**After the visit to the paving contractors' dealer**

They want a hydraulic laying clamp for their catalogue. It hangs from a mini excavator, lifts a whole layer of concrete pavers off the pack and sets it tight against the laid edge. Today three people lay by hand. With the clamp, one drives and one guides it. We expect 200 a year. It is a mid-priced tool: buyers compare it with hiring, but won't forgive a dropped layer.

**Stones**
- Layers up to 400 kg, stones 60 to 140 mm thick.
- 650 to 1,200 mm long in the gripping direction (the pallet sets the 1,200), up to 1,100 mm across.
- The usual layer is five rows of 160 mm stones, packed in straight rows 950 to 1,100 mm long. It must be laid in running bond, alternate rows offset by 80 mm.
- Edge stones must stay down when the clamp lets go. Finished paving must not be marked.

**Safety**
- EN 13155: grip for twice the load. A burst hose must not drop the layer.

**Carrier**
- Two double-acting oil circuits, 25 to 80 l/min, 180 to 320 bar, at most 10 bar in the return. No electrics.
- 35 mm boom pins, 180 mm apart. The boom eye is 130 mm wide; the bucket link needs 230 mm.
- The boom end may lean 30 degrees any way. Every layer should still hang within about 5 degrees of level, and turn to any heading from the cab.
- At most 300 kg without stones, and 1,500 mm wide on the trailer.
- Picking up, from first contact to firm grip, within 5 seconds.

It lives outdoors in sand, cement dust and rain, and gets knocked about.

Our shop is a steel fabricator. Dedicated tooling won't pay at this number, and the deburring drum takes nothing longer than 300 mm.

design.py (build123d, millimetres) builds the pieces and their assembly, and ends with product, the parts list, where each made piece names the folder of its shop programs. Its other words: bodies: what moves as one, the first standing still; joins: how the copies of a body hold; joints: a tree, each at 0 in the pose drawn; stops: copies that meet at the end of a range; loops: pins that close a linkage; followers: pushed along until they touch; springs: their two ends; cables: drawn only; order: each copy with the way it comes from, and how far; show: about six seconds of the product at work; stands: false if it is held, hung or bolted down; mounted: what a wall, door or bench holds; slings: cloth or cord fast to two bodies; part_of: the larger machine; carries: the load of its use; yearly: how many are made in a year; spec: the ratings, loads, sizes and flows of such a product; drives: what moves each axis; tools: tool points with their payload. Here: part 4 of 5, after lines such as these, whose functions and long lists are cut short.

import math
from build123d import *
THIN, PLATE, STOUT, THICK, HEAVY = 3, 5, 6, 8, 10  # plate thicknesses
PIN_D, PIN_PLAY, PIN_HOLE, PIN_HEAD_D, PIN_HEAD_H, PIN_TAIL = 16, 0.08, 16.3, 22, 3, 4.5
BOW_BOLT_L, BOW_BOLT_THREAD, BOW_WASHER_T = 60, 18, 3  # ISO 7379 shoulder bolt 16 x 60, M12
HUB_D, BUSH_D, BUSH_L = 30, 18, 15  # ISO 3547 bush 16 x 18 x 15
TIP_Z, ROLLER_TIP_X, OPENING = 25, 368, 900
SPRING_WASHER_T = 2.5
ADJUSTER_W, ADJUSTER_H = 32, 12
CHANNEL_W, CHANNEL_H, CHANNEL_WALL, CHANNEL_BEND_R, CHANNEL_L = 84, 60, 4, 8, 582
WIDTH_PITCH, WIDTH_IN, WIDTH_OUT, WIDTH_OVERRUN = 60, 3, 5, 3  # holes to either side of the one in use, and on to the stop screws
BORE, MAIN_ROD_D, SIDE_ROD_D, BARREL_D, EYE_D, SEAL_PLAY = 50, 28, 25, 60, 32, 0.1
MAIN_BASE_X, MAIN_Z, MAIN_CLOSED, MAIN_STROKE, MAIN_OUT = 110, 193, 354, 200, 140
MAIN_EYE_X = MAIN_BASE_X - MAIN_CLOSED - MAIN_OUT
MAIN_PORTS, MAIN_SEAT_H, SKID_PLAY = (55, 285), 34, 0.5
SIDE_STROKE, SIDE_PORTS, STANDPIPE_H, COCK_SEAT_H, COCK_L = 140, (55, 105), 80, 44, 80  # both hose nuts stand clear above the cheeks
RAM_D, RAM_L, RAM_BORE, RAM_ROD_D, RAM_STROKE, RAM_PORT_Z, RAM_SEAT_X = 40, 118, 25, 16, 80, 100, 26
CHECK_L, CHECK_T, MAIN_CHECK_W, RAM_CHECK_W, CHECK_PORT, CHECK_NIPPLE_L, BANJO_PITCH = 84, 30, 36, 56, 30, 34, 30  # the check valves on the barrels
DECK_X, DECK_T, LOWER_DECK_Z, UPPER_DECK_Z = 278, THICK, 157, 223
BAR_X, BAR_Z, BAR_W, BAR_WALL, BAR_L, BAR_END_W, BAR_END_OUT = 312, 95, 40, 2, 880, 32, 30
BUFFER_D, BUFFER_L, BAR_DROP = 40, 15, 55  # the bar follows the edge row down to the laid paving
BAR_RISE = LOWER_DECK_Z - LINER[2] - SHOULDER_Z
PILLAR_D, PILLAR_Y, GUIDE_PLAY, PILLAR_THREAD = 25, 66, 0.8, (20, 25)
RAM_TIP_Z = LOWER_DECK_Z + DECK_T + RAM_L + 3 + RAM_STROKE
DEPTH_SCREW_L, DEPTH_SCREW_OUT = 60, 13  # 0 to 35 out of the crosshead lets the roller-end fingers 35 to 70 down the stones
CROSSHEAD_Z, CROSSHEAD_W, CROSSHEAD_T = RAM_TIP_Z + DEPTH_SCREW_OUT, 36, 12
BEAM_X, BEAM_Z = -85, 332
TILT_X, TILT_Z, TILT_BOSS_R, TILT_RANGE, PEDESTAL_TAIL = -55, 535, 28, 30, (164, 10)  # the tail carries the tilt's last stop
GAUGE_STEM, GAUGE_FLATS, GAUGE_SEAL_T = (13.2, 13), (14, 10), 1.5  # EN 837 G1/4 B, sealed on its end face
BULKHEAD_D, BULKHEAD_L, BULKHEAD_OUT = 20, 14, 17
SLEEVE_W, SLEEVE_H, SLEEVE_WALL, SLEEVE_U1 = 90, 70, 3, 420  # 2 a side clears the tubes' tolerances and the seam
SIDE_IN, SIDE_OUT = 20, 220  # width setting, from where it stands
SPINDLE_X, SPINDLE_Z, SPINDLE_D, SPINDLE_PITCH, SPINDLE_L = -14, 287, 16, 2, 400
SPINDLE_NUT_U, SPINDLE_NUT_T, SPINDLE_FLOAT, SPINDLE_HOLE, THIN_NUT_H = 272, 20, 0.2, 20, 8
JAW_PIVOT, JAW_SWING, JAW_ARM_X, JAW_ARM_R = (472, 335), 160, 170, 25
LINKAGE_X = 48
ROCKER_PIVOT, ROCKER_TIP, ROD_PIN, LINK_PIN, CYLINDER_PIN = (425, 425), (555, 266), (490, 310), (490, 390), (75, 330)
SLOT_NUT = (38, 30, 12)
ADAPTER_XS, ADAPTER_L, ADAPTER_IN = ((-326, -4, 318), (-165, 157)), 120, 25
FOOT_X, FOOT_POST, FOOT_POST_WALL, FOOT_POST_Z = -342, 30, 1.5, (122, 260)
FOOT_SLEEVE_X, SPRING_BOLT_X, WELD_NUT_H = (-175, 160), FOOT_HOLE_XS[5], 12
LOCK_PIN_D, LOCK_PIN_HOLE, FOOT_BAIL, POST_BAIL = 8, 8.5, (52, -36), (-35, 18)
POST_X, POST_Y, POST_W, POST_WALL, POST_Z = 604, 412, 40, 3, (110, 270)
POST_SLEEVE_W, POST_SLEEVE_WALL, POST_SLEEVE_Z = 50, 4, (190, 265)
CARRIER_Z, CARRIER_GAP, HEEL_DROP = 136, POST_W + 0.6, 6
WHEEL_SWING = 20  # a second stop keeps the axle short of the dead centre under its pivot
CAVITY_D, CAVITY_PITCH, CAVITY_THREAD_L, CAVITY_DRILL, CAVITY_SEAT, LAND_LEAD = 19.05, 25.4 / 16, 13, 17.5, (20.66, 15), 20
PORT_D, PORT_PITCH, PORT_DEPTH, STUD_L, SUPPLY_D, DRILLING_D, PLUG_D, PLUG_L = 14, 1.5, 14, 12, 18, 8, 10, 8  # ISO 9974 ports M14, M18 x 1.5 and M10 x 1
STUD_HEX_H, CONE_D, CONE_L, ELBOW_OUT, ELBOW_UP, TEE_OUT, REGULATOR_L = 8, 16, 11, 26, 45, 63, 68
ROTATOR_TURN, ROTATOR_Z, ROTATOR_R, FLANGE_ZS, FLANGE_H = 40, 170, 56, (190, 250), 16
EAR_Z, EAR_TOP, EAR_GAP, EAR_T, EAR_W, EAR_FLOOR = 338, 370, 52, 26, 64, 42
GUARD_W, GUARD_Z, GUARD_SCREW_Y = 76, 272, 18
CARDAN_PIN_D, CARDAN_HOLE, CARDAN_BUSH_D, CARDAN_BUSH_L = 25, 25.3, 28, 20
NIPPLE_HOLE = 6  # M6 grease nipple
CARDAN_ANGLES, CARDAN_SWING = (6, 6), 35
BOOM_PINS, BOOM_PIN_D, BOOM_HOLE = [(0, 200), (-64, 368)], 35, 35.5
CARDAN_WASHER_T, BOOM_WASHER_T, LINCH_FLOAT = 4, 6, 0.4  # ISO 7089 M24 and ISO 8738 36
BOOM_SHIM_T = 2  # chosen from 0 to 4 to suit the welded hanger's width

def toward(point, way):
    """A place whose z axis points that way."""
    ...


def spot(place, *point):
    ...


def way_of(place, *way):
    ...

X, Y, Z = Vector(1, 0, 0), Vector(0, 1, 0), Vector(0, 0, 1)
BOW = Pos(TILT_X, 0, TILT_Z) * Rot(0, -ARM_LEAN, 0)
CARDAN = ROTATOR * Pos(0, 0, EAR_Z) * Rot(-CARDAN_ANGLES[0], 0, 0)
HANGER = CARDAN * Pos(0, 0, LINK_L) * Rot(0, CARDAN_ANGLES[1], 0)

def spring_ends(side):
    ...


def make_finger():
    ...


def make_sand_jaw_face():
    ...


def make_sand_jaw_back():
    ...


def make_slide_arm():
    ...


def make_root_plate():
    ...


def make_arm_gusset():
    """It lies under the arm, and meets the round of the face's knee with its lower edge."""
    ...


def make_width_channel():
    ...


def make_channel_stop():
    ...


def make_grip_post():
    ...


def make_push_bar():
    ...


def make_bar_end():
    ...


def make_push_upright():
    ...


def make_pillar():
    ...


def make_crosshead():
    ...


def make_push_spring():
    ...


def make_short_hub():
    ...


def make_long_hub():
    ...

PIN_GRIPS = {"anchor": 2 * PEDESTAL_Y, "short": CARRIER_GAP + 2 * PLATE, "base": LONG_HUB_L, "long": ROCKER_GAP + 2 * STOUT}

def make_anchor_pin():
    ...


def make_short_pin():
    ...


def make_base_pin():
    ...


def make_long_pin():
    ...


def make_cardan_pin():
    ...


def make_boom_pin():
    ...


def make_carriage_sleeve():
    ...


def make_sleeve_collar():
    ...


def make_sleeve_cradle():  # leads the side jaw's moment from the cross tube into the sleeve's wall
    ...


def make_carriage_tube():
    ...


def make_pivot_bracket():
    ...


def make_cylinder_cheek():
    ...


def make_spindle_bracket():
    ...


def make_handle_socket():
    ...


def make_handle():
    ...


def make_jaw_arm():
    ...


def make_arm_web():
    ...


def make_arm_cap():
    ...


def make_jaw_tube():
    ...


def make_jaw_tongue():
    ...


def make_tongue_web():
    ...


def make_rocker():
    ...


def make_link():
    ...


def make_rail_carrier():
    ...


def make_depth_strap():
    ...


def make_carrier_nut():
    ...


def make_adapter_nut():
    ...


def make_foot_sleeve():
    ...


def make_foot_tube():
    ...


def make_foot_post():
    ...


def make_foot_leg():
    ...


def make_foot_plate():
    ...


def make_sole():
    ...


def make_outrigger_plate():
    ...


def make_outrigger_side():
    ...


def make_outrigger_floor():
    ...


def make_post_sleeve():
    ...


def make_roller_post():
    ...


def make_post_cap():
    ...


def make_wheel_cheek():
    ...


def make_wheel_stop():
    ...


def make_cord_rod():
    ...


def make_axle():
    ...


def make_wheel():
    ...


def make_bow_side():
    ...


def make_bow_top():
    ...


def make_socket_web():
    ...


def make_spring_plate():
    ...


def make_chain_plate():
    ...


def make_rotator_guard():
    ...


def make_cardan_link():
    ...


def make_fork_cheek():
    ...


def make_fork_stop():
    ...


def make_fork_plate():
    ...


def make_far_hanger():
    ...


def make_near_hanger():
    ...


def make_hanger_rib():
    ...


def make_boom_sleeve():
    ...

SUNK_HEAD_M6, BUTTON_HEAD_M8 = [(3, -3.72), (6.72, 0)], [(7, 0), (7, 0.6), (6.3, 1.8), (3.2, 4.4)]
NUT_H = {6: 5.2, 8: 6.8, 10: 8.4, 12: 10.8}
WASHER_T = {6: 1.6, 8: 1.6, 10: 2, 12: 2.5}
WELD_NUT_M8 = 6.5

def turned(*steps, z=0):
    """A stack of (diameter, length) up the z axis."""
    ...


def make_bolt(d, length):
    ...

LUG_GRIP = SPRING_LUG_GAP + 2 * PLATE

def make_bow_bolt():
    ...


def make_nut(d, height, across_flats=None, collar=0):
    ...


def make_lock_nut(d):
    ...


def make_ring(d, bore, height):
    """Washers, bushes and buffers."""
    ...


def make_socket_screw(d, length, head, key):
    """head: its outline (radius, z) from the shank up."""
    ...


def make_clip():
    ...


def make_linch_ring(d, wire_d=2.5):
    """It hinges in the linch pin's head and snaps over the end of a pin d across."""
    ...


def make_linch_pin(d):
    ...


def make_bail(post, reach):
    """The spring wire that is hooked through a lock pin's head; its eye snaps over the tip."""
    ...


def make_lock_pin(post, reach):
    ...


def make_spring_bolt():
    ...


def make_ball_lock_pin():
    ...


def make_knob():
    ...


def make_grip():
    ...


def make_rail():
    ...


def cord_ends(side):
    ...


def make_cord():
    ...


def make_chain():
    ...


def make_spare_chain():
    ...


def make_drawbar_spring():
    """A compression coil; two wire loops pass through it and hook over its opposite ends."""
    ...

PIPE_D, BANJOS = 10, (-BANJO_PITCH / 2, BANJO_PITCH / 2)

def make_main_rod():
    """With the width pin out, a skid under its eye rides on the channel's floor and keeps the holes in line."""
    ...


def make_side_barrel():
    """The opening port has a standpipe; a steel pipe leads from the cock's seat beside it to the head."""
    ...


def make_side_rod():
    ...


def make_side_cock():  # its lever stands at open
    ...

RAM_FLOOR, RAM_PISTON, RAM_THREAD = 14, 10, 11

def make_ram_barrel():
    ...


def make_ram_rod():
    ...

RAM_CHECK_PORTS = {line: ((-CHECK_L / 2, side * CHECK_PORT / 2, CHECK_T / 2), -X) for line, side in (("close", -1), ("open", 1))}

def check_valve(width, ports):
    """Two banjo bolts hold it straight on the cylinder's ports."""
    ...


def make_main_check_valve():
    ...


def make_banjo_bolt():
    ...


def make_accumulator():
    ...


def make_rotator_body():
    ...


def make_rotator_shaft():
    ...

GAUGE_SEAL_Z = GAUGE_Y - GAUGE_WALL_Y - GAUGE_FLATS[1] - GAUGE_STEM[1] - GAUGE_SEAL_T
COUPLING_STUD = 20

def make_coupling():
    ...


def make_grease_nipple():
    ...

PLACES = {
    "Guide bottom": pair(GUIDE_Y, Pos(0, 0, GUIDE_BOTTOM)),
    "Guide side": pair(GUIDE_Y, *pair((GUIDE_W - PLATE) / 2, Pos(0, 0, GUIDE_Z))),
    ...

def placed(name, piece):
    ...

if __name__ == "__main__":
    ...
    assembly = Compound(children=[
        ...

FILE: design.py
        *placed("Main rod", make_main_rod()),  # Main rod
        *placed("Main check valve", make_main_check_valve()),  # Main check valve
        *placed("Accumulator", make_accumulator()),  # Accumulator
        *placed("Ram check valve", check_valve(RAM_CHECK_W, RAM_CHECK_PORTS)),  # Ram check valve
        *placed("Banjo bolt", make_banjo_bolt()),  # Banjo bolt
        *placed("Width pin", make_ball_lock_pin()),  # Width pin
        *placed("Sand jaw face", make_sand_jaw_face()),  # Sand jaw face
        *placed("Sand jaw back", make_sand_jaw_back()),  # Sand jaw back
        *placed("Slide arm", make_slide_arm()),  # Slide arm
        *placed("Root plate", make_root_plate()),  # Root plate
        *placed("Arm gusset", make_arm_gusset()),  # Arm gusset
        *placed("Width channel", make_width_channel()),  # Width channel
        *placed("Channel stop", make_channel_stop()),  # Channel stop
        *placed("Stop nut", make_nut(8, WELD_NUT_M8, 14)),  # Stop nut
        *placed("Stop screw", make_bolt(8, 16)),  # Stop screw
        *placed("Grip post", make_grip_post()),  # Grip post
        *placed("Grip", make_grip()),  # Grip
        *placed("Finger", make_finger()),  # Finger
        *placed("Finger bolt", make_bolt(10, 30)),  # Finger bolt
        *placed("Finger washer", make_ring(23, 10.5, SPRING_WASHER_T)),  # Finger washer
        *placed("Finger nut", make_lock_nut(10)),  # Finger nut
        *placed("Push bar", make_push_bar()),  # Push bar
        *placed("Bar end", make_bar_end()),  # Bar end
        *placed("Knob nut", make_nut(8, WELD_NUT_M8, 14)),  # Knob nut
        *placed("Knob", make_knob()),  # Knob
        *placed("Push upright", make_push_upright()),  # Push upright
        *placed("Pillar", make_pillar()),  # Pillar
        *placed("Push spring", make_push_spring()),  # Push spring

        *placed("Crosshead", make_crosshead()),  # Crosshead
        *placed("Crosshead screw", make_bolt(8, 25)),  # Crosshead screw
        *placed("Depth screw", make_bolt(12, DEPTH_SCREW_L)),  # Depth screw
        *placed("Depth screw nut", make_nut(12, NUT_H[12])),  # Depth screw nut
        *placed("Ram barrel", make_ram_barrel()),  # Ram barrel
        *placed("Ram rod", make_ram_rod()),  # Ram rod
        *placed("Ram screw", make_bolt(8, 16)),  # Ram screw
        *placed("Buffer", make_ring(BUFFER_D, 8.2, BUFFER_L)),  # Buffer
        *placed("Buffer bolt", make_bolt(8, 40)),  # Buffer bolt
        *placed("Buffer nut", make_lock_nut(8)),  # Buffer nut
        *placed("Short hub", make_short_hub()),  # Short hub
        *placed("Long hub", make_long_hub()),  # Long hub
        *placed("Bush", make_ring(BUSH_D, PIN_D, BUSH_L)),  # Bush
        *placed("Short pin", make_short_pin()),  # Short pin
        *placed("Long pin", make_long_pin()),  # Long pin
        *placed("Base pin", make_base_pin()),  # Base pin
        *placed("Anchor pin", make_anchor_pin()),  # Anchor pin
        *placed("Clip", make_clip()),  # Clip
        *placed("Carriage sleeve", make_carriage_sleeve()),  # Carriage sleeve
        *placed("Sleeve collar", make_sleeve_collar()),  # Sleeve collar
        *placed("Sleeve cradle", make_sleeve_cradle()),  # Sleeve cradle
        *placed("Carriage tube", make_carriage_tube()),  # Carriage tube
        *placed("Pivot bracket", make_pivot_bracket()),  # Pivot bracket
        *placed("Cylinder cheek", make_cylinder_cheek()),  # Cylinder cheek
        *placed("Spindle bracket", make_spindle_bracket()),  # Spindle bracket
        *placed("Spindle", turned((SPINDLE_D, SPINDLE_L), z=-SPINDLE_L)),  # Spindle
        *placed("Spindle lock nut", make_nut(16, THIN_NUT_H)),  # Spindle lock nut
        *placed("Handle socket", make_handle_socket()),  # Handle socket
        *placed("Handle", make_handle()),  # Handle
        *placed("Handle bolt", make_bolt(8, 45)),  # Handle bolt
        *placed("Handle nut", make_lock_nut(8)),  # Handle nut
        *placed("Side barrel", make_side_barrel()),  # Side barrel
        *placed("Side rod", make_side_rod()),  # Side rod
        *placed("Side cock", make_side_cock()),  # Side cock
        *placed("Rocker", make_rocker()),  # Rocker
        *placed("Link", make_link()),  # Link
        *placed("Jaw tube", make_jaw_tube()),  # Jaw tube
        *placed("Jaw arm", make_jaw_arm()),  # Jaw arm
        *placed("Arm web", make_arm_web()),  # Arm web
        *placed("Arm cap", make_arm_cap()),  # Arm cap
        *placed("Jaw tongue", make_jaw_tongue()),  # Jaw tongue
        *placed("Tongue web", make_tongue_web()),  # Tongue web
        *placed("Depth strap", make_depth_strap()),  # Depth strap
        *placed("Depth bolt", make_socket_screw(10, 40, [(8.75, 0), (8.75, 0.8), (7.9, 2.2), (3.8, 5.5)], 6)),  # Depth bolt
        *placed("Depth nut", make_lock_nut(10)),  # Depth nut
        *placed("Rail carrier", make_rail_carrier()),  # Rail carrier
        *placed("Carrier nut", make_carrier_nut()),  # Carrier nut
        *placed("Rail", make_rail()),  # Rail
        *placed("Rail screw", make_socket_screw(10, 20, [(8, 0), (8, 9), (7.1, 10)], 8)),  # Rail screw
        *placed("Adapter nut", make_adapter_nut()),  # Adapter nut
        *placed("Adapter washer", make_ring(37, 13, THIN)),  # Adapter washer
        *placed("Adapter lock nut", make_nut(12, NUT_H[12])),  # Adapter lock nut
        *placed("Adapter", make_bolt(12, ADAPTER_L)),  # Adapter
        *placed("Foot sleeve", make_foot_sleeve()),  # Foot sleeve
        *placed("Spring bolt nut", make_nut(20, WELD_NUT_H, 30)),  # Spring bolt nut
        *placed("Spring bolt", make_spring_bolt()),  # Spring bolt
        *placed("Foot tube", make_foot_tube()),  # Foot tube
        *placed("Foot post", make_foot_post()),  # Foot post
        *placed("Foot leg", make_foot_leg()),  # Foot leg
        *placed("Foot plate", make_foot_plate()),  # Foot plate
        *placed("Sole", make_sole()),  # Sole
        *placed("Sole screw", make_socket_screw(6, 25, SUNK_HEAD_M6, 4)),  # Sole screw
        *placed("Sole nut", make_lock_nut(6)),  # Sole nut
        *placed("Foot pin", make_lock_pin(FOOT_POST, FOOT_BAIL)),  # Foot pin
        *placed("Foot bail", make_bail(FOOT_POST, FOOT_BAIL)),  # Foot bail
        *placed("Outrigger plate", make_outrigger_plate()),  # Outrigger plate
        *placed("Outrigger side", make_outrigger_side()),  # Outrigger side
        *placed("Outrigger floor", make_outrigger_floor()),  # Outrigger floor
        *placed("Outrigger bolt", make_bolt(10, 80)),  # Outrigger bolt
        *placed("Outrigger nut", make_lock_nut(10)),  # Outrigger nut
        *placed("Post sleeve", make_post_sleeve()),  # Post sleeve
        *placed("Roller post", make_roller_post()),  # Roller post
        *placed("Post cap", make_post_cap()),  # Post cap
        *placed("Post pin", make_lock_pin(POST_SLEEVE_W, POST_BAIL)),  # Post pin
        *placed("Post bail", make_bail(POST_SLEEVE_W, POST_BAIL)),  # Post bail
        *placed("Wheel cheek", make_wheel_cheek()),  # Wheel cheek
        *placed("Wheel stop", make_wheel_stop()),  # Wheel stop
        *placed("Cord rod", make_cord_rod()),  # Cord rod
        *placed("Cord", make_cord()),  # Cord
        *placed("Axle", make_axle()),  # Axle
        *placed("Wheel", make_wheel()),  # Wheel
        *placed("Wheel washer", make_ring(40, 10.5, THIN)),  # Wheel washer
        *placed("Wheel screw", make_bolt(10, 20)),  # Wheel screw
        *placed("Bow side", make_bow_side()),  # Bow side
        *placed("Bow top", make_bow_top()),  # Bow top
        *placed("Socket web", make_socket_web()),  # Socket web
        *placed("Bow bolt", make_bow_bolt()),  # Bow bolt
        *placed("Bow washer", make_ring(30, 17, BOW_WASHER_T)),  # Bow washer
        *placed("Bow nut washer", make_ring(24, 13, WASHER_T[12])),  # Bow nut washer
        *placed("Bow nut", make_lock_nut(12)),  # Bow nut
        *placed("Spring plate", make_spring_plate()),  # Spring plate
        *placed("Chain plate", make_chain_plate()),  # Chain plate
        *placed("Drawbar spring", make_drawbar_spring()),  # Drawbar spring
        *placed("Chain", make_chain()),  # Chain
        *placed("Spare chain", make_spare_chain()),  # Spare chain
        *placed("Rotator shaft", make_rotator_shaft()),  # Rotator shaft
        *placed("Rotator body", make_rotator_body()),  # Rotator body
        *placed("Rotator guard", make_rotator_guard()),  # Rotator guard
        *placed("Guard screw", make_bolt(8, 12)),  # Guard screw
        *placed("Cardan link", make_cardan_link()),  # Cardan link
        *placed("Cardan bush", make_ring(CARDAN_BUSH_D, CARDAN_PIN_D, CARDAN_BUSH_L)),  # Cardan bush
        *placed("Grease nipple", make_grease_nipple()),  # Grease nipple
        *placed("Cardan pin", make_cardan_pin()),  # Cardan pin
        *placed("Cardan washer", make_ring(44, 25, CARDAN_WASHER_T)),  # Cardan washer
        *placed("Fork plate", make_fork_plate()),  # Fork plate
        *placed("Fork cheek", make_fork_cheek()),  # Fork cheek
        *placed("Fork stop", make_fork_stop()),  # Fork stop
        *placed("Fork bolt", make_bolt(10, 35)),  # Fork bolt
        *placed("Fork nut", make_lock_nut(10)),  # Fork nut
        *placed("Near hanger", make_near_hanger()),  # Near hanger
        *placed("Far hanger", make_far_hanger()),  # Far hanger
        *placed("Hanger rib", make_hanger_rib()),  # Hanger rib
        *placed("Boom pin", make_boom_pin()),  # Boom pin
        *placed("Boom shim", make_ring(45, BOOM_PIN_D + 0.2, BOOM_SHIM_T)),  # Boom shim
        *placed("Boom washer", make_ring(56, 36, BOOM_WASHER_T)),  # Boom washer
        *placed("Boom sleeve", make_boom_sleeve()),  # Boom sleeve
        *placed("Cardan linch pin", make_linch_pin(CARDAN_PIN_D)),  # Cardan linch pin
        *placed("Cardan linch ring", make_linch_ring(CARDAN_PIN_D)),  # Cardan linch ring
        *placed("Boom linch pin", make_linch_pin(BOOM_PIN_D)),  # Boom linch pin
        *placed("Boom linch ring", make_linch_ring(BOOM_PIN_D)),  # Boom linch ring
        *placed("Coupling", make_coupling()),  # Coupling
        *placed("Coupling nut", make_nut(18, 9)),  # Coupling nut
    ])


# ---------------------------------------------------------------- the product
S355, MILD, PIN_STEEL = "structural steel S355", "mild steel S235", "alloy steel 42CrMo4"
YELLOW_ZINC, BLACK, RED, WHITE = "#9c9a62 zinc steel", "#1b1d20 paint", "#c62a32 plastic", "#eef0e8 plastic"
MAIN_CYLINDER = f"hydraulic cylinder {BORE}/{MAIN_ROD_D}, stroke {MAIN_STROKE}, both ports on the head, 250 bar"
SIDE_CYLINDER = f"hydraulic cylinder {BORE}/{SIDE_ROD_D}, stroke {SIDE_STROKE}, both ports piped to the base, 250 bar"
RAM_CYLINDER = f"hydraulic cylinder {RAM_BORE}/{RAM_ROD_D}, stroke {RAM_STROKE}, both ports in the head, 250 bar"
ROTATOR_UNIT = "endless hydraulic rotator (vane motor) with throttles, 1000 kg, 350 N m at 200 bar, two passages, 320 bar"
SHIFT_BAR, GRIP_BAR, RAISE_BAR, RELIEF_BAR, FLOW = 80, 130, 160, 180, 18  # the valves' settings, bar and l/min
CIRCUIT_BAR = 200  # what the block and its lines are rated for


def made(folder, material=S355, finish=YELLOW_ZINC, **more):
    return {"folder": folder, "material": material, "finish": finish, **more}


def standard(size):
    return {"bought": size, "finish": "zinc steel"}


def unit(name, grams, *threads, finish="zinc steel", material="steel"):
    return {"bought": name, "grams": grams, "finish": finish, "material": material, "threads": list(threads)}


def male(d, pitch, z0, z1):
    return {"male": True, "d": d, "pitch": pitch, "from": [0, 0, z0], "to": [0, 0, z1]}


def female(d, pitch, mouth, end):
    return {"male": False, "d": d, "pitch": pitch, "from": mouth, "to": end}


def port(place, depth=STUD_L):
    """An M14 x 1.5 port whose mouth lies there; z points out of it."""
    return female(PORT_D, PORT_PITCH, tuple(place.position), tuple(spot(place, 0, 0, -depth)))


CARTRIDGE_THREAD, PORT_THREAD = male(CAVITY_D, CAVITY_PITCH, 0, 2 - STUD_L), male(PORT_D, PORT_PITCH, 0, -STUD_L)
SWIVEL_NUT, SUPPLY_NUT = (female(d, PORT_PITCH, (0, 0, 1), (0, 0, CONE_L)) for d in (CONE_D, SUPPLY_D))
PIECES = {
    "Guide bottom": made("guide_bottom"),
    "Guide side": made("guide_side"),
    "Guide top": made("guide_top"),
    "Guide stub": made("guide_stub"),
    "Mouth bar": made("mouth_bar", MILD),
    "Slide pad": made("slide_pad", "PA6", WHITE),
    "Adjuster nut": made("adjuster_nut", threads=[female(12, 1.75, (0, 0, ADJUSTER_H), (0, 0, 0))]),
    "Roller jaw face": made("roller_jaw_face"),
    "Near wing": made("near_wing"),
    "Far wing": made("far_wing"),
    "Wing top": made("wing_top"),
    "Wing spacer": made("wing_spacer", MILD),
    "Wing doubler": made("wing_doubler"),
    "Lower deck": made("lower_deck"),
    "Upper deck": made("upper_deck"),
    "Upright guide": made("upright_guide", "PA6", "#22303c plastic"),
    "Bridge": made("bridge"),
    "Beam": made("beam"),
    "Pedestal cheek": made("pedestal_cheek"),
    "Hose rest": made("hose_rest", MILD),
    "Gauge bracket": made("gauge_bracket", MILD),
    "Spindle nut": made("spindle_nut", threads=[female(SPINDLE_D, SPINDLE_PITCH, (0, -SPINDLE_NUT_T / 2, 0), (0, SPINDLE_NUT_T / 2, 0))]),
    "Spring lug": made("spring_lug"),
    "Chain lug": made("chain_lug"),
    "Near housing side": made("near_housing_side"),
    "Far housing side": made("far_housing_side"),
    "Cover lug": made("cover_lug"),
    "Cover": made("cover", MILD),
    "Valve block": made("valve_block", "aluminium 6061-T6", "aluminium"),
    "Sand jaw face": made("sand_jaw_face"),
    "Sand jaw back": made("sand_jaw_back"),
    "Slide arm": made("slide_arm"),
    "Root plate": made("root_plate"),
    "Arm gusset": made("arm_gusset"),
    "Width channel": made("width_channel"),
    "Channel stop": made("channel_stop"),
    "Grip post": made("grip_post"),
    "Finger": made("finger", "spring steel", "blackened steel"),
    "Push bar": made("push_bar"),
    "Bar end": made("bar_end"),
    "Push upright": made("push_upright"),
    "Pillar": made("pillar"),
    "Push spring": made("push_spring", "spring steel", "zinc steel"),
    "Crosshead": made("crosshead", threads=[female(12, 1.75, (0, 0, CROSSHEAD_T), (0, 0, 0))]),
    "Short hub": made("short_hub"),
    "Long hub": made("long_hub"),
    "Short pin": made("short_pin", PIN_STEEL),
    "Long pin": made("long_pin", PIN_STEEL),
    "Base pin": made("base_pin", PIN_STEEL),
    "Anchor pin": made("anchor_pin", PIN_STEEL),
    "Carriage sleeve": made("carriage_sleeve"),
    "Sleeve collar": made("sleeve_collar"),
    "Sleeve cradle": made("sleeve_cradle"),
    "Carriage tube": made("carriage_tube"),
    "Pivot bracket": made("pivot_bracket"),
    "Cylinder cheek": made("cylinder_cheek"),
    "Spindle bracket": made("spindle_bracket"),
    "Handle socket": made("handle_socket", MILD),
    "Handle": made("handle", MILD, "#c9c0bc zinc steel"),
    "Rocker": made("rocker"),
    "Link": made("link"),
    "Jaw tube": made("jaw_tube"),
    "Jaw arm": made("jaw_arm"),
    "Arm web": made("arm_web"),
    "Arm cap": made("arm_cap"),
    "Jaw tongue": made("jaw_tongue"),
    "Tongue web": made("tongue_web"),
    "Depth strap": made("depth_strap"),
    "Rail carrier": made("rail_carrier"),
    "Carrier nut": made("carrier_nut"),
    "Adapter nut": made("adapter_nut", threads=[female(12, 1.75, (0, 0, SLOT_NUT[2]), (0, 0, 0))]),
    "Foot sleeve": made("foot_sleeve"),
    "Foot tube": made("foot_tube"),
    "Foot post": made("foot_post"),
    "Foot leg": made("foot_leg"),
    "Foot plate": made("foot_plate"),
    "Sole": made("sole", "HDPE", "#22303c plastic"),
    "Outrigger plate": made("outrigger_plate"),
    "Outrigger side": made("outrigger_side"),
    "Outrigger floor": made("outrigger_floor"),
    "Post sleeve": made("post_sleeve"),
    "Roller post": made("roller_post"),
    "Post cap": made("post_cap"),
    "Wheel cheek": made("wheel_cheek"),
    "Wheel stop": made("wheel_stop"),
    "Cord rod": made("cord_rod", MILD),
    "Axle": made("axle"),
    "Wheel": made("wheel", "PA6", WHITE),
    "Bow side": made("bow_side"),
    "Bow top": made("bow_top"),
    "Socket web": made("socket_web"),
    "Spring plate": made("spring_plate"),
    "Chain plate": made("chain_plate"),
    "Rotator guard": made("rotator_guard", MILD),
    "Cardan link": made("cardan_link", finish=BLACK),
    "Cardan pin": made("cardan_pin", PIN_STEEL),
    "Fork plate": made("fork_plate"),
    "Fork cheek": made("fork_cheek"),
    "Fork stop": made("fork_stop"),
    "Near hanger": made("near_hanger", finish=BLACK),
    "Far hanger": made("far_hanger", finish=BLACK),
    "Hanger rib": made("hanger_rib", finish=BLACK),
    "Boom pin": made("boom_pin", PIN_STEEL, "blackened steel"),
    "Boom sleeve": made("boom_sleeve", finish=BLACK),
    "Adjuster screw": standard("ISO4017 M12x30"),
    "Adjuster lock nut": standard("ISO4032 M12"),
    "Lug bolt": unit(f"hexagon shoulder bolt 10 x {LUG_GRIP}, M8", 38, male(8, 1.25, -LUG_GRIP, -LUG_GRIP - 13)),
    "Lug nut": standard("ISO7040 M8"),
    "Guide screw": standard("ISO10642 M6x20"),
    "Cover screw": standard("ISO4017 M6x12"),
    "Block washer": standard("ISO7089 M8"),
    "Block screw": standard("ISO4017 M8x20"),
    "Relief valve": unit(f"bidirectional relief cartridge SAE 08-2, 30 l/min, set to {RELIEF_BAR} bar", 70, CARTRIDGE_THREAD),
    "Relief cap": unit("tamper cap for a cartridge valve", 8, finish=RED, material="PP"),
    "Side closing valve": unit(f"sequence cartridge with reverse check SAE 08-3, drained at port 3, set to {SHIFT_BAR} bar", 140, CARTRIDGE_THREAD),
    "Main jaw valve": unit(f"sequence cartridge with reverse check SAE 08-3, drained at port 3, set to {GRIP_BAR} bar", 140, CARTRIDGE_THREAD),
    "Side raising valve": unit(f"three-way sequence cartridge SAE 08-3, 2 to 3 at rest, 1 to 2 from {RAISE_BAR} bar at port 1", 140, CARTRIDGE_THREAD),
    "Plug": unit("sealing plug DIN 908 M10x1", 8, male(PLUG_D, 1, 0, -PLUG_L)),
    "Port stud": unit("straight stud coupling 10L, M14x1.5", 32, PORT_THREAD, male(CONE_D, PORT_PITCH, STUD_HEX_H, STUD_HEX_H + CONE_L)),
    "Elbow": unit("swivel-nut elbow 10L with its line's end", 100, SWIVEL_NUT),
    "Tee": unit("swivel-nut run tee 10L with a straight and a bent hose end", 190, SWIVEL_NUT),
    "Pipe tee": unit("swivel-nut run tee 10L with a hose end and a pipe nut", 150, SWIVEL_NUT),
    "Flow regulator": unit(f"in-line flow regulator with reverse check M18x1.5, {FLOW} l/min, 350 bar", 250, male(SUPPLY_D, PORT_PITCH, 0, -STUD_L),
            male(SUPPLY_D, PORT_PITCH, REGULATOR_L, REGULATOR_L + CONE_L)),
    "Supply elbow": unit("swivel-nut elbow 12L with hose end", 120, SUPPLY_NUT),
    "Hose clamp": unit("hose clamp for 12 mm, with one M8 foot", 13, finish="black plastic", material="PP"),
    "Clamp washer": standard("ISO7089 M8"),
    "Clamp screw": standard("ISO7380 M8x25"),
    "Clamp nut": standard("ISO7040 M8"),
    "Gauge": {**unit("glycerine pressure gauge 63 mm, 0 to 315 bar, G1/4 at the back", 210, male(GAUGE_STEM[0], 1.337, -GAUGE_FLATS[1], -GAUGE_FLATS[1] - GAUGE_STEM[1])),
            "inside": "white plastic"},
    "Gauge union": unit("bulkhead gauge elbow G1/4 to 6L, M20x1.5", 110, female(GAUGE_STEM[0], 1.337, (0, 0, BULKHEAD_L), (0, 0, GAUGE_SEAL_Z)),
            male(BULKHEAD_D, 1.5, 0, BULKHEAD_L)),
    "Gauge nut": unit("bulkhead lock nut M20x1.5", 20, female(BULKHEAD_D, 1.5, (0, 0, 0), (0, 0, 8))),
    "Gauge seal": unit("copper gauge washer G1/4, 9.5 x 5.2 x 1.5", 0.7, finish="copper", material="copper"),
    "Main barrel": unit(MAIN_CYLINDER, 3900, *[port(toward((x, MAIN_SEAT_H, MAIN_PORTS[1]), Y)) for x in BANJOS], finish=BLACK),
    "Main rod": unit(MAIN_CYLINDER, 2200, finish="chrome"),
    "Main check valve": unit("pilot-operated check valve 3:1 for banjo mounting, 30 l/min, 350 bar, with accumulator port and throttled gauge port", 620,
            port(toward((CHECK_L / 2, 0, CHECK_T / 2), X), STUD_L + 1)),
    "Accumulator": unit("diaphragm accumulator 0.075 l, 250 bar, precharged to 100 bar, M14x1.5", 700, PORT_THREAD, finish=BLACK),
    "Ram check valve": unit("pilot-operated check valve 7:1 for banjo mounting, 30 l/min, 350 bar", 820),
    "Banjo bolt": unit("banjo bolt M14x1.5 with captive seals", 55, male(PORT_D, PORT_PITCH, -CHECK_T + 4, 1 - CHECK_T - STUD_L)),
    "Width pin": unit(f"ball lock pin 16 x {CHANNEL_W + 1}", 220),
    "Stop nut": unit("weld nut DIN 929 M8", 6, female(8, 1.25, (0, 0, 0), (0, 0, WELD_NUT_M8)), finish=YELLOW_ZINC),
    "Stop screw": standard("ISO4017 M8x16"),
    "Grip": unit("push-on grip for 25 x 8 flat bar", 70, finish=RED, material="TPE"),
    "Finger bolt": standard("ISO4017 M10x30"),
    "Finger washer": unit("conical spring washer DIN 6796 M10", 6),
    "Finger nut": standard("ISO7040 M10"),
    "Knob nut": unit("weld nut DIN 929 M8", 6, female(8, 1.25, (0, 0, 0), (0, 0, WELD_NUT_M8)), finish=YELLOW_ZINC),
    "Knob": unit("knurled thumb screw DIN 464 M8x16", 58, male(8, 1.25, 16, 0)),
    "Crosshead screw": standard("ISO4017 M8x25"),
    "Depth screw": standard(f"ISO4017 M12x{DEPTH_SCREW_L}"),
    "Depth screw nut": standard("ISO4032 M12"),
    "Ram barrel": unit(RAM_CYLINDER, 950, female(8, 1.25, (0, 0, 0), (0, 0, RAM_THREAD)), *[port(toward((-RAM_SEAT_X, y, RAM_PORT_Z), -X)) for y in BANJOS]),
    "Ram rod": unit(RAM_CYLINDER, 190, finish="chrome"),
    "Ram screw": standard("ISO4017 M8x16"),
    "Buffer": unit("rubber stop roller 40 x 15 with steel sleeve", 28, finish="black rubber", material="rubber NR"),
    "Buffer bolt": standard("ISO4017 M8x40"),
    "Buffer nut": standard("ISO7040 M8"),
    "Bush": unit("self-lubricating polymer bush ISO 3547 16x18x15, runs dry in grit, 80 MPa", 1.2, finish="dark grey plastic", material="PA6-GF30"),
    "Clip": standard("DIN6799 12"),
    "Spindle": standard(f"ROD M16x{SPINDLE_L}"),
    "Spindle lock nut": standard("ISO4035 M16"),
    "Handle bolt": standard("ISO4017 M8x45"),
    "Handle nut": standard("ISO7040 M8"),
    "Side barrel": unit(SIDE_CYLINDER, 3100, port(toward((0, COCK_SEAT_H, SIDE_PORTS[1]), Y), STUD_L + 1), finish=BLACK),
    "Side rod": unit(SIDE_CYLINDER, 1500, finish="chrome"),
    "Side cock": unit("ball cock DN6, M14x1.5 to 10L, 500 bar, with hose end", 230, PORT_THREAD),
    "Depth bolt": standard("ISO7380 M10x40"),
    "Depth nut": standard("ISO7040 M10"),
    "Rail": unit("galvanised C-rail 50 x 30 x 3, 760 long", 2250),
    "Rail screw": standard("ISO4762 M10x20"),
    "Adapter washer": unit("large washer ISO 7093 M12", 22),
    "Adapter lock nut": standard("ISO4032 M12"),
    "Adapter": standard(f"ISO4017 M12x{ADAPTER_L}"),
    "Spring bolt nut": unit("weld nut M20x1.5", 45, female(20, 1.5, (0, 0, 0), (0, 0, WELD_NUT_H)), finish=YELLOW_ZINC),
    "Spring bolt": unit("spring-loaded indexing bolt M20x1.5, 14 mm pin, L handle", 130, male(20, 1.5, 0, 2 - WELD_NUT_H)),
    "Sole screw": standard("ISO10642 M6x25"),
    "Sole nut": standard("ISO7040 M6"),
    "Foot pin": unit("wire lock pin 8 x 35", 22),
    "Foot bail": {**unit("wire lock pin 8 x 35", 8, material="spring steel"), "flexible": True},
    "Outrigger bolt": standard("ISO4017 M10x80"),
    "Outrigger nut": standard("ISO7040 M10"),
    "Post pin": unit("wire lock pin 8 x 55", 30),
    "Post bail": {**unit("wire lock pin 8 x 55", 7, material="spring steel"), "flexible": True},
    "Cord": unit("solid rubber tension cord 7 mm with hooks, 60 long unstretched", 12, finish="black rubber", material="rubber NR"),
    "Wheel washer": unit("mudguard washer 10.5 x 40 x 3", 27),
    "Wheel screw": standard("ISO4017 M10x20"),
    "Drawbar spring": unit("drawbar tension spring 5.5 x 50 x 330, 8 N/mm, 150 N preload", 560, finish=BLACK, material="spring steel"),
    "Chain": unit("round link chain DIN 5685 A, 6 x 24, with two quick links", 420, finish="blackened steel"),
    "Spare chain": unit("round link chain DIN 5685 A, 6 x 24, five links with a quick link", 125),
    "Bow bolt": unit(f"shoulder screw ISO 7379 16 x {BOW_BOLT_L}, M12, 12.9, zinc flake ISO 10683", 145, male(12, 1.75, -BOW_BOLT_L, -BOW_BOLT_L - BOW_BOLT_THREAD)),
    "Bow washer": standard("ISO7089 M16"),
    "Bow nut washer": standard("ISO7089 M12"),
    "Bow nut": standard("ISO7040 M12"),
    "Rotator shaft": unit(ROTATOR_UNIT, 2000),
    "Rotator body": unit(ROTATOR_UNIT, 9500, *[female(8, 1.25, (EAR_GAP / 2 + 11, y, EAR_TOP), (EAR_GAP / 2 + 11, y, EAR_TOP - 14))
    for y in (-GUARD_SCREW_Y, GUARD_SCREW_Y)], finish=BLACK),
    "Guard screw": standard("ISO4017 M8x12"),
    "Cardan bush": unit("wrapped bronze bush ISO 3547 25x28x20", 21, finish="bronze", material="phosphor bronze"),
    "Grease nipple": unit("grease nipple DIN 71412 M6", 4, male(NIPPLE_HOLE, 1, 0, -6)),
    "Cardan washer": standard("ISO7089 M24"),
    "Fork bolt": standard("ISO4017 M10x35"),
    "Fork nut": standard("ISO7040 M10"),
    "Boom shim": unit("shim ring DIN 988, 35 x 45 x 2", 10),
    "Boom washer": unit("pin washer ISO 8738, 36 x 56 x 6", 68),
    "Cardan linch pin": unit("linch pin 8 x 32", 27),
    "Cardan linch ring": {**unit("linch pin 8 x 32", 5, material="spring steel"), "flexible": True},
    "Boom linch pin": unit("linch pin DIN 11023 8 x 42", 24),
    "Boom linch ring": {**unit("linch pin DIN 11023 8 x 42", 5, material="spring steel"), "flexible": True},
    "Coupling": unit("bulkhead quick coupling 12L, M18x1.5, with hose end", 190, male(18, 1.5, 0, -COUPLING_STUD)),
    "Coupling nut": unit("bulkhead lock nut M18x1.5", 25, female(18, 1.5, (0, 0, 0), (0, 0, 9))),
}

NEAR, FAR = 0, 1
SIDES = {NEAR: "near", FAR: "far"}
OUTWARD = {NEAR: -Y, FAR: Y}
MAIN_OPENS, MAIN_CLOSES = MAIN_OUT - MAIN_STROKE, MAIN_OUT
WIDTH_PIN_PULL, WIDEST = CHANNEL_W + 10, -WIDTH_OUT * WIDTH_PITCH - WIDTH_OVERRUN
UPPER_SWING, LOWER_SWING = [(drawn - CARDAN_SWING, drawn + CARDAN_SWING) for drawn in (CARDAN_ANGLES[1], -CARDAN_ANGLES[0])]
PULL_AREA, SIDE_AREA, RAM_AREA = [math.pi / 4 * (bore**2 - rod**2) for bore, rod in ((BORE, MAIN_ROD_D), (BORE, SIDE_ROD_D), (RAM_BORE, 0))]
SIDE_LEVER = 0.04  # m: the side cylinder's least lever on its jaw, when closed
PAYLOAD_KG, LAYER_CENTRE = 400, (ROLLER_TIP_X - OPENING / 2, 0, TIP_Z + 30)
# The loose stones hang as a flat arch, whose thrust is weight x span / (8 x depth of grip). The rated load is gripped 70 deep, and
# the jaws give twice the thrust of its longest layer (EN 13155); shallower settings carry less in proportion.
LONGEST_LAYER, RATED_DEPTH = 1200, 70
GRIP_NEEDED = round(2 * PAYLOAD_KG * 9.81 * LONGEST_LAYER / (8 * RATED_DEPTH), -3)


def newtons(area, bar):
    return round(area * bar / 10, -2)


def speed(area):
    """Of a piston at the regulators' flow, in mm a second."""
    return round(FLOW * 1e6 / 60 / area)


def every(*names):
    return [f"{name}-{k + 1}" for name in names for k in range(len(PLACES[name]))]


def half(side, *names):
    """The first or the second half of each piece's copies."""
    return [copy for name in names for k, copy in enumerate(every(name)) if 2 * k // len(PLACES[name]) == side]


def nth(name, *numbers):
    return [f"{name}-{n}" for n in numbers]


def seat(copy):
    name, number = copy.rsplit("-", 1)
    return PLACES[name][int(number) - 1]


def xyz(vector):
    return [round(v, 4) for v in Vector(vector)]


HUBS = every("Short hub", "Long hub")
PINS = every("Short pin", "Long pin", "Base pin", "Anchor pin")


def bushes(*hubs):
    return [f"Bush-{2 * HUBS.index(hub) + k}" for hub in hubs for k in (1, 2)]


def clips(*pins):
    return [f"Clip-{PINS.index(pin) + 1}" for pin in pins]


def joined(how, many, few):
    """Shares the first copies out evenly among the second."""
    return [[copy, few[k * len(few) // len(many)], how] for k, copy in enumerate(many)]


def welds(*pairs):
    return [join for many, few in pairs for join in joined("weld", *[every(c) if isinstance(c, str) else c for c in (many, few)])]


def joint(name, kind, on, moves, at, axis, limits=None, **more):
    return {"name": name, "type": kind, "on": on, "moves": moves, "at": xyz(at), "axis": xyz(axis), **({"range": list(limits)} if limits else {}), **more}


def stop(name, at, *between):
    return {"joint": name, "at": at, "between": list(between)}


def put(copies, way=None, travel=0):
    return {"put": every(copies) if isinstance(copies, str) else copies, **({"from": xyz(way), "travel": travel} if travel else {})}


def each(copies, travel, way=(0, 0, 1)):
    """Steps that bring each copy in from that way of its own; those of one direction go in together."""
    ways = {}
    for copy in every(copies) if isinstance(copies, str) else copies:
        ways.setdefault(tuple(xyz(way_of(seat(copy), *way))), []).append(copy)
    return [put(alike, way, travel) for way, alike in ways.items()]


def group(name, way, travel, *steps):
    return [{"group": name, "steps": list(steps)}, put(["@" + name], way, travel)]


def bushed(*hubs):
    return [*each(bushes(*hubs)[::2], BUSH_L + 5, (0, 0, -1)), *each(bushes(*hubs)[1::2], BUSH_L + 5)]


def pinned(*pins):
    return [*each(pins, PIN_GRIPS["long"] + 10), *each(clips(*pins), 25, (-1, 0, 0))]


def linched(kind, n, grip, *shims):
    return [*each(nth(f"{kind} pin", n), grip + 35), *[step for washer in (*shims, f"{kind} washer") for step in each(nth(washer, n), 30, (0, 0, -1))],
            *each(nth(f"{kind} linch pin", n) + nth(f"{kind} linch ring", n), 60, (1, 0, 0))]


def bolted(n):
    return [*each(nth("Bow washer", n), 10), *each(nth("Bow bolt", n), BOW_BOLT_L + 25), *each(nth("Bow nut washer", n), 25, (0, 0, -1)), *each(nth("Bow nut", n), 25)]


def fingered(jaw):
    return [*each(half(jaw, "Finger"), 30, (-1, 0, 0)), *each(half(jaw, "Finger bolt"), 30), *each(half(jaw, "Finger washer"), 18),
            *each(half(jaw, "Finger nut"), 16)]


PIVOT_HUBS, TONGUE_HUBS, TILT_HUBS, ROCKER_HUBS, LINK_HUBS = HUBS[:4], HUBS[4:6], HUBS[6:-4], HUBS[-4:-2], HUBS[-2:]
PIVOT_PINS, TONGUE_PINS, WHEEL_PINS = PINS[:4], PINS[4:6], PINS[6:8]
ROCKER_PINS, LINK_PINS, ROD_PINS, BASE_PINS, ANCHOR_PIN = PINS[8:10], PINS[10:12], PINS[12:14], PINS[14:16], PINS[16]
OUTER_GUIDE_SIDES, INNER_GUIDE_SIDES = nth("Guide side", 1, 4), nth("Guide side", 2, 3)
WINGS, HOUSING_SIDES, HANGER_HALVES = every("Near wing", "Far wing"), every("Near housing side", "Far housing side"), every("Near hanger", "Far hanger")
FIXED_RODS, NOSE_RODS = nth("Cord rod", 1, 3), nth("Cord rod", 2, 4)
CARDAN_PIN_PARTS = ("Cardan pin", "Cardan washer", "Cardan linch pin", "Cardan linch ring")
BOW_BOLT_PARTS, SOLE_PARTS = ("Bow bolt", "Bow washer", "Bow nut washer", "Bow nut"), ("Foot plate", "Sole", "Sole screw", "Sole nut")
ADAPTER_NUMBERS = {NEAR: (1, 2, 3), FAR: (4, 5)}

BODIES = {
    "hanger": [],
    "cardan link": every("Cardan link", "Cardan bush", "Grease nipple"),
    "rotator": every("Rotator body", "Rotator guard", "Guard screw") + half(1, *CARDAN_PIN_PARTS),
    "bow": every("Rotator shaft", "Bow side", "Bow top", "Socket web", "Spring plate", "Chain plate", "Spare chain", *BOW_BOLT_PARTS),
    "main rod": every("Main rod"),
    "width pin": every("Width pin"),
    "sand jaw": every("Sand jaw face", "Sand jaw back", "Slide arm", "Root plate", "Arm gusset", "Width channel", "Channel stop", "Stop nut", "Stop screw", "Grip post", "Grip")
    + half(1, "Finger", "Finger bolt", "Finger washer", "Finger nut"),
    "push bar": every("Push bar", "Bar end", "Knob nut", "Knob", "Push upright", "Pillar", "Crosshead", "Crosshead screw", "Depth screw", "Depth screw nut",
    "Buffer", "Buffer bolt", "Buffer nut") + half(1, *SOLE_PARTS),
    "ram rod": every("Ram rod"),
}
# Hanging seat, feet, roller posts, bar ends, depth screw, rail depth, adapters and cocks are set once for a kind of paver; they stand pinned or clamped here, not as joints
JOINTS = [
    joint("upper cardan", "hinge", "hanger", "cardan link", HANGER.position, way_of(HANGER, 0, 1, 0), UPPER_SWING, holds_by="load"),
    joint("lower cardan", "hinge", "cardan link", "rotator", CARDAN.position, way_of(CARDAN, 1, 0, 0), LOWER_SWING, holds_by="load"),
    joint("rotator", "hinge", "rotator", "bow", spot(BOW, 0, 0, ROTATOR_Z), way_of(BOW, 0, 0, 1)),
    joint("tilt", "hinge", "bow", "frame", BOW.position, -Y, (0, TILT_RANGE), holds_by="load"),
    joint("main jaw", "slide", "frame", "main rod", (MAIN_EYE_X, 0, MAIN_Z), X, (MAIN_OPENS, MAIN_CLOSES)),
    joint("main width", "slide", "main rod", "sand jaw", (MAIN_EYE_X, 0, MAIN_Z), X, (WIDEST, WIDTH_IN * WIDTH_PITCH),
          after={"width pin": WIDTH_PIN_PULL, "main jaw": MAIN_OPENS}, holds_by=["Width pin-1", "Main rod-1"]),
    joint("width pin", "slide", "sand jaw", "width pin", seat("Width pin-1").position, -Y, (0, WIDTH_PIN_PULL), comes_out=True),
    joint("push-off", "slide", "frame", "ram rod", (BAR_X, 0, RAM_TIP_Z), Z, (-RAM_STROKE, 0)),
    joint("push bar", "slide", "frame", "push bar", (BAR_X, 0, BAR_Z), Z, (-BAR_DROP, BAR_RISE)),
]
STOPS = [
    *[stop("upper cardan", end, "Cardan link-1", "Fork stop-1") for end in UPPER_SWING],
    *[stop("lower cardan", end, "Cardan link-1", "Rotator body-1") for end in LOWER_SWING],
    stop("tilt", TILT_RANGE, "Pedestal cheek-1", "Socket web-2"),
    stop("main jaw", MAIN_OPENS, "Main rod-1", "Main barrel-1"), stop("main jaw", MAIN_CLOSES, "Main rod-1", "Main barrel-1"),
    stop("main width", WIDTH_IN * WIDTH_PITCH, "Channel stop-1", "Main rod-1"), stop("main width", WIDEST, "Stop screw-1", "Main rod-1"),
    stop("width pin", 0, "Width pin-1", "Width channel-1"),
    stop("push-off", -RAM_STROKE, "Ram rod-1", "Ram barrel-1"), stop("push-off", 0, "Ram rod-1", "Ram barrel-1"),
    stop("push bar", -BAR_DROP, "Buffer-1", "Upper deck-1"), stop("push bar", BAR_RISE, "Push upright-1", "Upright guide-2"),
]
# Rated: at the pressure that ends each move; peak: at the most that reaches it. Speeds at the regulators' flow.
DRIVES = [
    {"joint": "rotator", "by": ["Rotator body-1", "Rotator shaft-1"], "rated": 280, "peak": 350, "speed": 90},
    {"joint": "main jaw", "by": ["Main barrel-1", "Main rod-1"], "rated": newtons(PULL_AREA, RAISE_BAR), "peak": newtons(PULL_AREA, RELIEF_BAR), "speed": speed(PULL_AREA)},
    {"joint": "push-off", "by": ["Ram barrel-1", "Ram rod-1"], "rated": newtons(RAM_AREA, SHIFT_BAR), "peak": newtons(RAM_AREA, RELIEF_BAR), "speed": speed(RAM_AREA)},
]
LOOPS, SPRINGS = [], []

for side, name in SIDES.items():
    out, swing, n = OUTWARD[side], X if side == NEAR else -X, side + 1
    at = lambda point: Vector(LINKAGE_X, out.Y * point[0], point[1])
    pivot_hubs, pivot_pins = PIVOT_HUBS[2 * side:2 * side + 2], PIVOT_PINS[2 * side:2 * side + 2]
    with_clips = lambda *pins: [*pins, *clips(*pins)]
    with_bushes = lambda *hubs: [*hubs, *bushes(*hubs)]
    BODIES |= {
        f"{name} carriage": half(side, "Carriage sleeve", "Sleeve collar", "Sleeve cradle", "Carriage tube", "Pivot bracket", "Cylinder cheek", "Spindle bracket",
        "Handle socket", "Handle", "Handle bolt", "Handle nut")
        + with_bushes(*pivot_hubs, ROCKER_HUBS[side]) + with_clips(BASE_PINS[side]),
        f"{name} spindle": half(side, "Spindle", "Spindle lock nut"),
        f"{name} jaw": half(side, "Jaw tube", "Jaw arm", "Arm web", "Arm cap", "Jaw tongue", "Tongue web", "Depth strap", "Depth bolt", "Depth nut", "Rail carrier",
        "Carrier nut", "Rail", "Rail screw")
        + with_bushes(TONGUE_HUBS[side]) + with_clips(*pivot_pins)
        + [copy for piece in ("Adapter nut", "Adapter washer", "Adapter lock nut", "Adapter") for copy in nth(piece, *ADAPTER_NUMBERS[side])],
        f"{name} rocker": half(side, "Rocker") + with_clips(ROCKER_PINS[side], LINK_PINS[side], ROD_PINS[side]),
        f"{name} link": half(side, "Link") + with_bushes(LINK_HUBS[side]) + with_clips(TONGUE_PINS[side]),
        f"{name} barrel": half(side, "Side barrel", "Side cock"),
        f"{name} rod": half(side, "Side rod"),
        f"{name} wheel carrier": half(side, "Wheel cheek", "Wheel stop", "Axle", "Wheel washer", "Wheel screw") + [NOSE_RODS[side]] + with_clips(WHEEL_PINS[side]),
    }
    JOINTS += [
        joint(f"{name} width", "slide", "frame", f"{name} carriage", (BEAM_X, out.Y * SLEEVE_U1, BEAM_Z), out, (-SIDE_IN, SIDE_OUT)),
        joint(f"{name} spindle", "screw", "frame", f"{name} spindle", seat(f"Spindle nut-{n}").position, out,
        (-SIDE_IN * 360 / SPINDLE_PITCH, SIDE_OUT * 360 / SPINDLE_PITCH), pitch=SPINDLE_PITCH),
        joint(f"{name} side jaw", "hinge", f"{name} carriage", f"{name} jaw", at(JAW_PIVOT), swing, (0, JAW_SWING)),
        joint(f"{name} rocker", "hinge", f"{name} carriage", f"{name} rocker", at(ROCKER_PIVOT), swing),
        joint(f"{name} link", "hinge", f"{name} rocker", f"{name} link", at(ROCKER_TIP), swing),
        joint(f"{name} barrel", "hinge", f"{name} carriage", f"{name} barrel", at(CYLINDER_PIN), swing),
        joint(f"{name} rod", "slide", f"{name} barrel", f"{name} rod", at(ROD_PIN), at(ROD_PIN) - at(CYLINDER_PIN), (-SIDE_STROKE, 0)),
        joint(f"{name} wheel carrier", "hinge", "frame", f"{name} wheel carrier", (POST_X, out.Y * POST_Y, CARRIER_Z), -Y, (0, WHEEL_SWING)),
    ]
    for k, copy in enumerate(half(side, "Wheel")):
        BODIES[f"{name} wheel {k + 1}"] = [copy]
        JOINTS.append(joint(f"{name} wheel {k + 1}", "hinge", f"{name} wheel carrier", f"{name} wheel {k + 1}", seat(copy).position, Y))
    STOPS += [
        stop(f"{name} width", -SIDE_IN, f"Sleeve collar-{n}", f"Pedestal cheek-{n}"),
        stop(f"{name} spindle", SIDE_OUT * 360 / SPINDLE_PITCH, half(side, "Spindle lock nut")[1], f"Spindle nut-{n}"),
        stop(f"{name} rod", 0, f"Side rod-{n}", f"Side barrel-{n}"), stop(f"{name} rod", -SIDE_STROKE, f"Side rod-{n}", f"Side barrel-{n}"),
        *[stop(f"{name} wheel carrier", end, copy, f"Roller post-{n}") for end, copy in zip((0, WHEEL_SWING), half(side, "Wheel stop"))],
    ]
    LOOPS += [{"between": [f"{name} link", f"{name} jaw"], "at": xyz(at(LINK_PIN)), "axis": xyz(X)},
            {"between": [f"{name} rod", f"{name} rocker"], "at": xyz(at(ROD_PIN)), "axis": xyz(X)}]
    LOOPS.append({"between": [f"{name} spindle", f"{name} carriage"], "at": xyz(seat(f"Spindle bracket-{n}").position), "axis": xyz(Y)})
    DRIVES.append({"joint": f"{name} side jaw", "by": [f"Side barrel-{n}", f"Side rod-{n}"], "rated": newtons(SIDE_AREA, GRIP_BAR) * SIDE_LEVER,
            "peak": newtons(SIDE_AREA, RAISE_BAR) * SIDE_LEVER, "speed": round(speed(2 * SIDE_AREA) * JAW_SWING / SIDE_STROKE)})
    (low, high), (fixed, nose) = spring_ends(out.Y), cord_ends(out.Y)
    SPRINGS += [
        {"copy": f"Drawbar spring-{n}", "from": ["frame", xyz(low)], "to": ["bow", xyz(high)]},
        {"copy": f"Push spring-{n}", "from": ["push bar", xyz(seat(f"Push spring-{n}").position)], "to": ["frame", xyz((BAR_X, out.Y * PILLAR_Y, UPPER_DECK_Z))]},
        {"copy": f"Cord-{n}", "from": ["frame", xyz(fixed)], "to": [f"{name} wheel carrier", xyz(nose)]},
    ]
BODIES["hanger"] = HANGER_HALVES + every("Hanger rib", "Boom pin", "Boom shim", "Boom washer", "Boom linch pin", "Boom linch ring", "Boom sleeve", "Coupling", "Coupling nut",
        "Fork plate", "Fork cheek", "Fork stop", "Fork bolt", "Fork nut") + half(0, *CARDAN_PIN_PARTS)
BODIES["frame"] = [copy for copy in every(*PLACES) if not any(copy in copies for copies in BODIES.values())]

# Cut pieces up to 300 long are tumbled. The longer ones have their open edges brushed to 0.3 at the bench, when the welds are dressed
JOINS = welds(  # MAG fillet welds, made in jigs before plating; where a plate swings past a hub, the bead lies inside or is dressed flush
    ("Guide side", "Guide bottom"), ("Guide side", "Guide top"), ("Guide stub", "Guide top"), ("Guide stub", "Guide bottom"),
    (nth("Mouth bar", 1, 3), "Guide top"), (nth("Mouth bar", 2, 4), "Guide bottom"), ("Wing doubler", OUTER_GUIDE_SIDES),
    (nth("Adjuster nut", 1, 2), "Guide top"), (nth("Adjuster nut", 3, 4), "Beam"), ("Spring lug", "Guide top"),
    ("Chain lug", "Guide top"), ("Foot sleeve", OUTER_GUIDE_SIDES), ("Spring bolt nut", "Foot sleeve"), ("Spindle nut", "Guide top"), ("Guide top", "Bridge"),
    ("Pedestal cheek", "Bridge"), ("Pedestal cheek", "Beam"), *[("Pedestal cheek", [hub]) for hub in TILT_HUBS], ("Pedestal cheek", "Hose rest"),
    ("Gauge bracket", ["Pedestal cheek-2"]), (HOUSING_SIDES, "Bridge"), ("Cover lug", HOUSING_SIDES),
    ("Guide bottom", "Roller jaw face"), (WINGS, "Roller jaw face"), (WINGS, OUTER_GUIDE_SIDES), ("Wing top", WINGS), ("Wing top", "Roller jaw face"),
    ("Wing top", "Guide top"), ("Wing spacer", WINGS),
    (INNER_GUIDE_SIDES, "Lower deck"), (INNER_GUIDE_SIDES, "Upper deck"), ("Lower deck", "Roller jaw face"), ("Upper deck", "Roller jaw face"),
    # the arms are welded to the sand jaw as they lie shimmed in the frame's own guides
    ("Sand jaw back", "Sand jaw face"), ("Slide arm", "Sand jaw face"), ("Slide arm", "Sand jaw back"), ("Root plate", "Sand jaw back"), ("Root plate", "Sand jaw face"),
    (every("Slide arm", "Width channel"), "Root plate"), ("Arm gusset", "Slide arm"), ("Arm gusset", "Sand jaw face"), ("Width channel", "Sand jaw face"),
    ("Channel stop", "Width channel"), ("Stop nut", "Width channel"), ("Grip post", "Sand jaw face"),
    ("Push upright", "Push bar"), (half(1, "Foot plate"), "Push upright"), ("Pillar", "Push bar"), ("Knob nut", "Push bar"),
    ("Sleeve collar", "Carriage sleeve"), ("Sleeve cradle", "Carriage sleeve"), ("Sleeve cradle", "Carriage tube"),
    ("Carriage tube", "Carriage sleeve"), ("Pivot bracket", "Carriage tube"), ("Cylinder cheek", "Carriage tube"), ("Spindle bracket", "Carriage sleeve"),
    ("Handle socket", "Carriage tube"),
    (PIVOT_HUBS, "Pivot bracket"), ("Cylinder cheek", ROCKER_HUBS), ("Link", LINK_HUBS),
    (nth("Jaw arm", 2, 3, 6, 7), "Jaw tube"), ("Jaw arm", "Arm web"), ("Jaw arm", "Arm cap"), ("Jaw tongue", "Jaw tube"), ("Jaw tongue", TONGUE_HUBS),
    ("Jaw tongue", "Tongue web"), ("Depth strap", "Rail carrier"),
    ("Foot tube", "Foot post"), ("Foot leg", half(0, "Foot plate")),
    ("Outrigger side", "Outrigger plate"), ("Outrigger side", "Outrigger floor"), ("Outrigger side", "Post sleeve"), ("Outrigger side", FIXED_RODS),
    ("Post cap", "Roller post"),
    ("Wheel cheek", "Wheel stop"), (nth("Wheel cheek", 2, 1, 4, 3), "Wheel stop"), ("Wheel cheek", "Axle"), ("Wheel cheek", NOSE_RODS),
    ("Bow side", "Bow top"), ("Bow side", "Spring plate"), ("Bow side", "Chain plate"), ("Socket web", ["Bow side-1"]), ("Socket web", ["Bow side-2"]),
    ("Fork cheek", "Fork plate"), ("Fork cheek", "Fork stop"), ("Fork stop", "Fork plate"),
    ("Near hanger", "Far hanger"), (HANGER_HALVES, "Hanger rib"), ("Boom sleeve", HANGER_HALVES[::-1]))
PAD_SEATS = every("Guide top", "Guide bottom") + half(FAR, "Guide side")
JOINS += joined("press", every("Slide pad"), PAD_SEATS) + joined("press", every("Bush"), HUBS) + joined("press", every("Cardan bush"), every("Cardan link"))
JOINS += joined("press", every("Grip"), every("Grip post")) + joined("press", every("Relief cap"), every("Relief valve"))
JOINS += joined("linked", every("Chain"), every("Chain lug")) + joined("linked", every("Chain", "Spare chain"), every("Chain plate"))
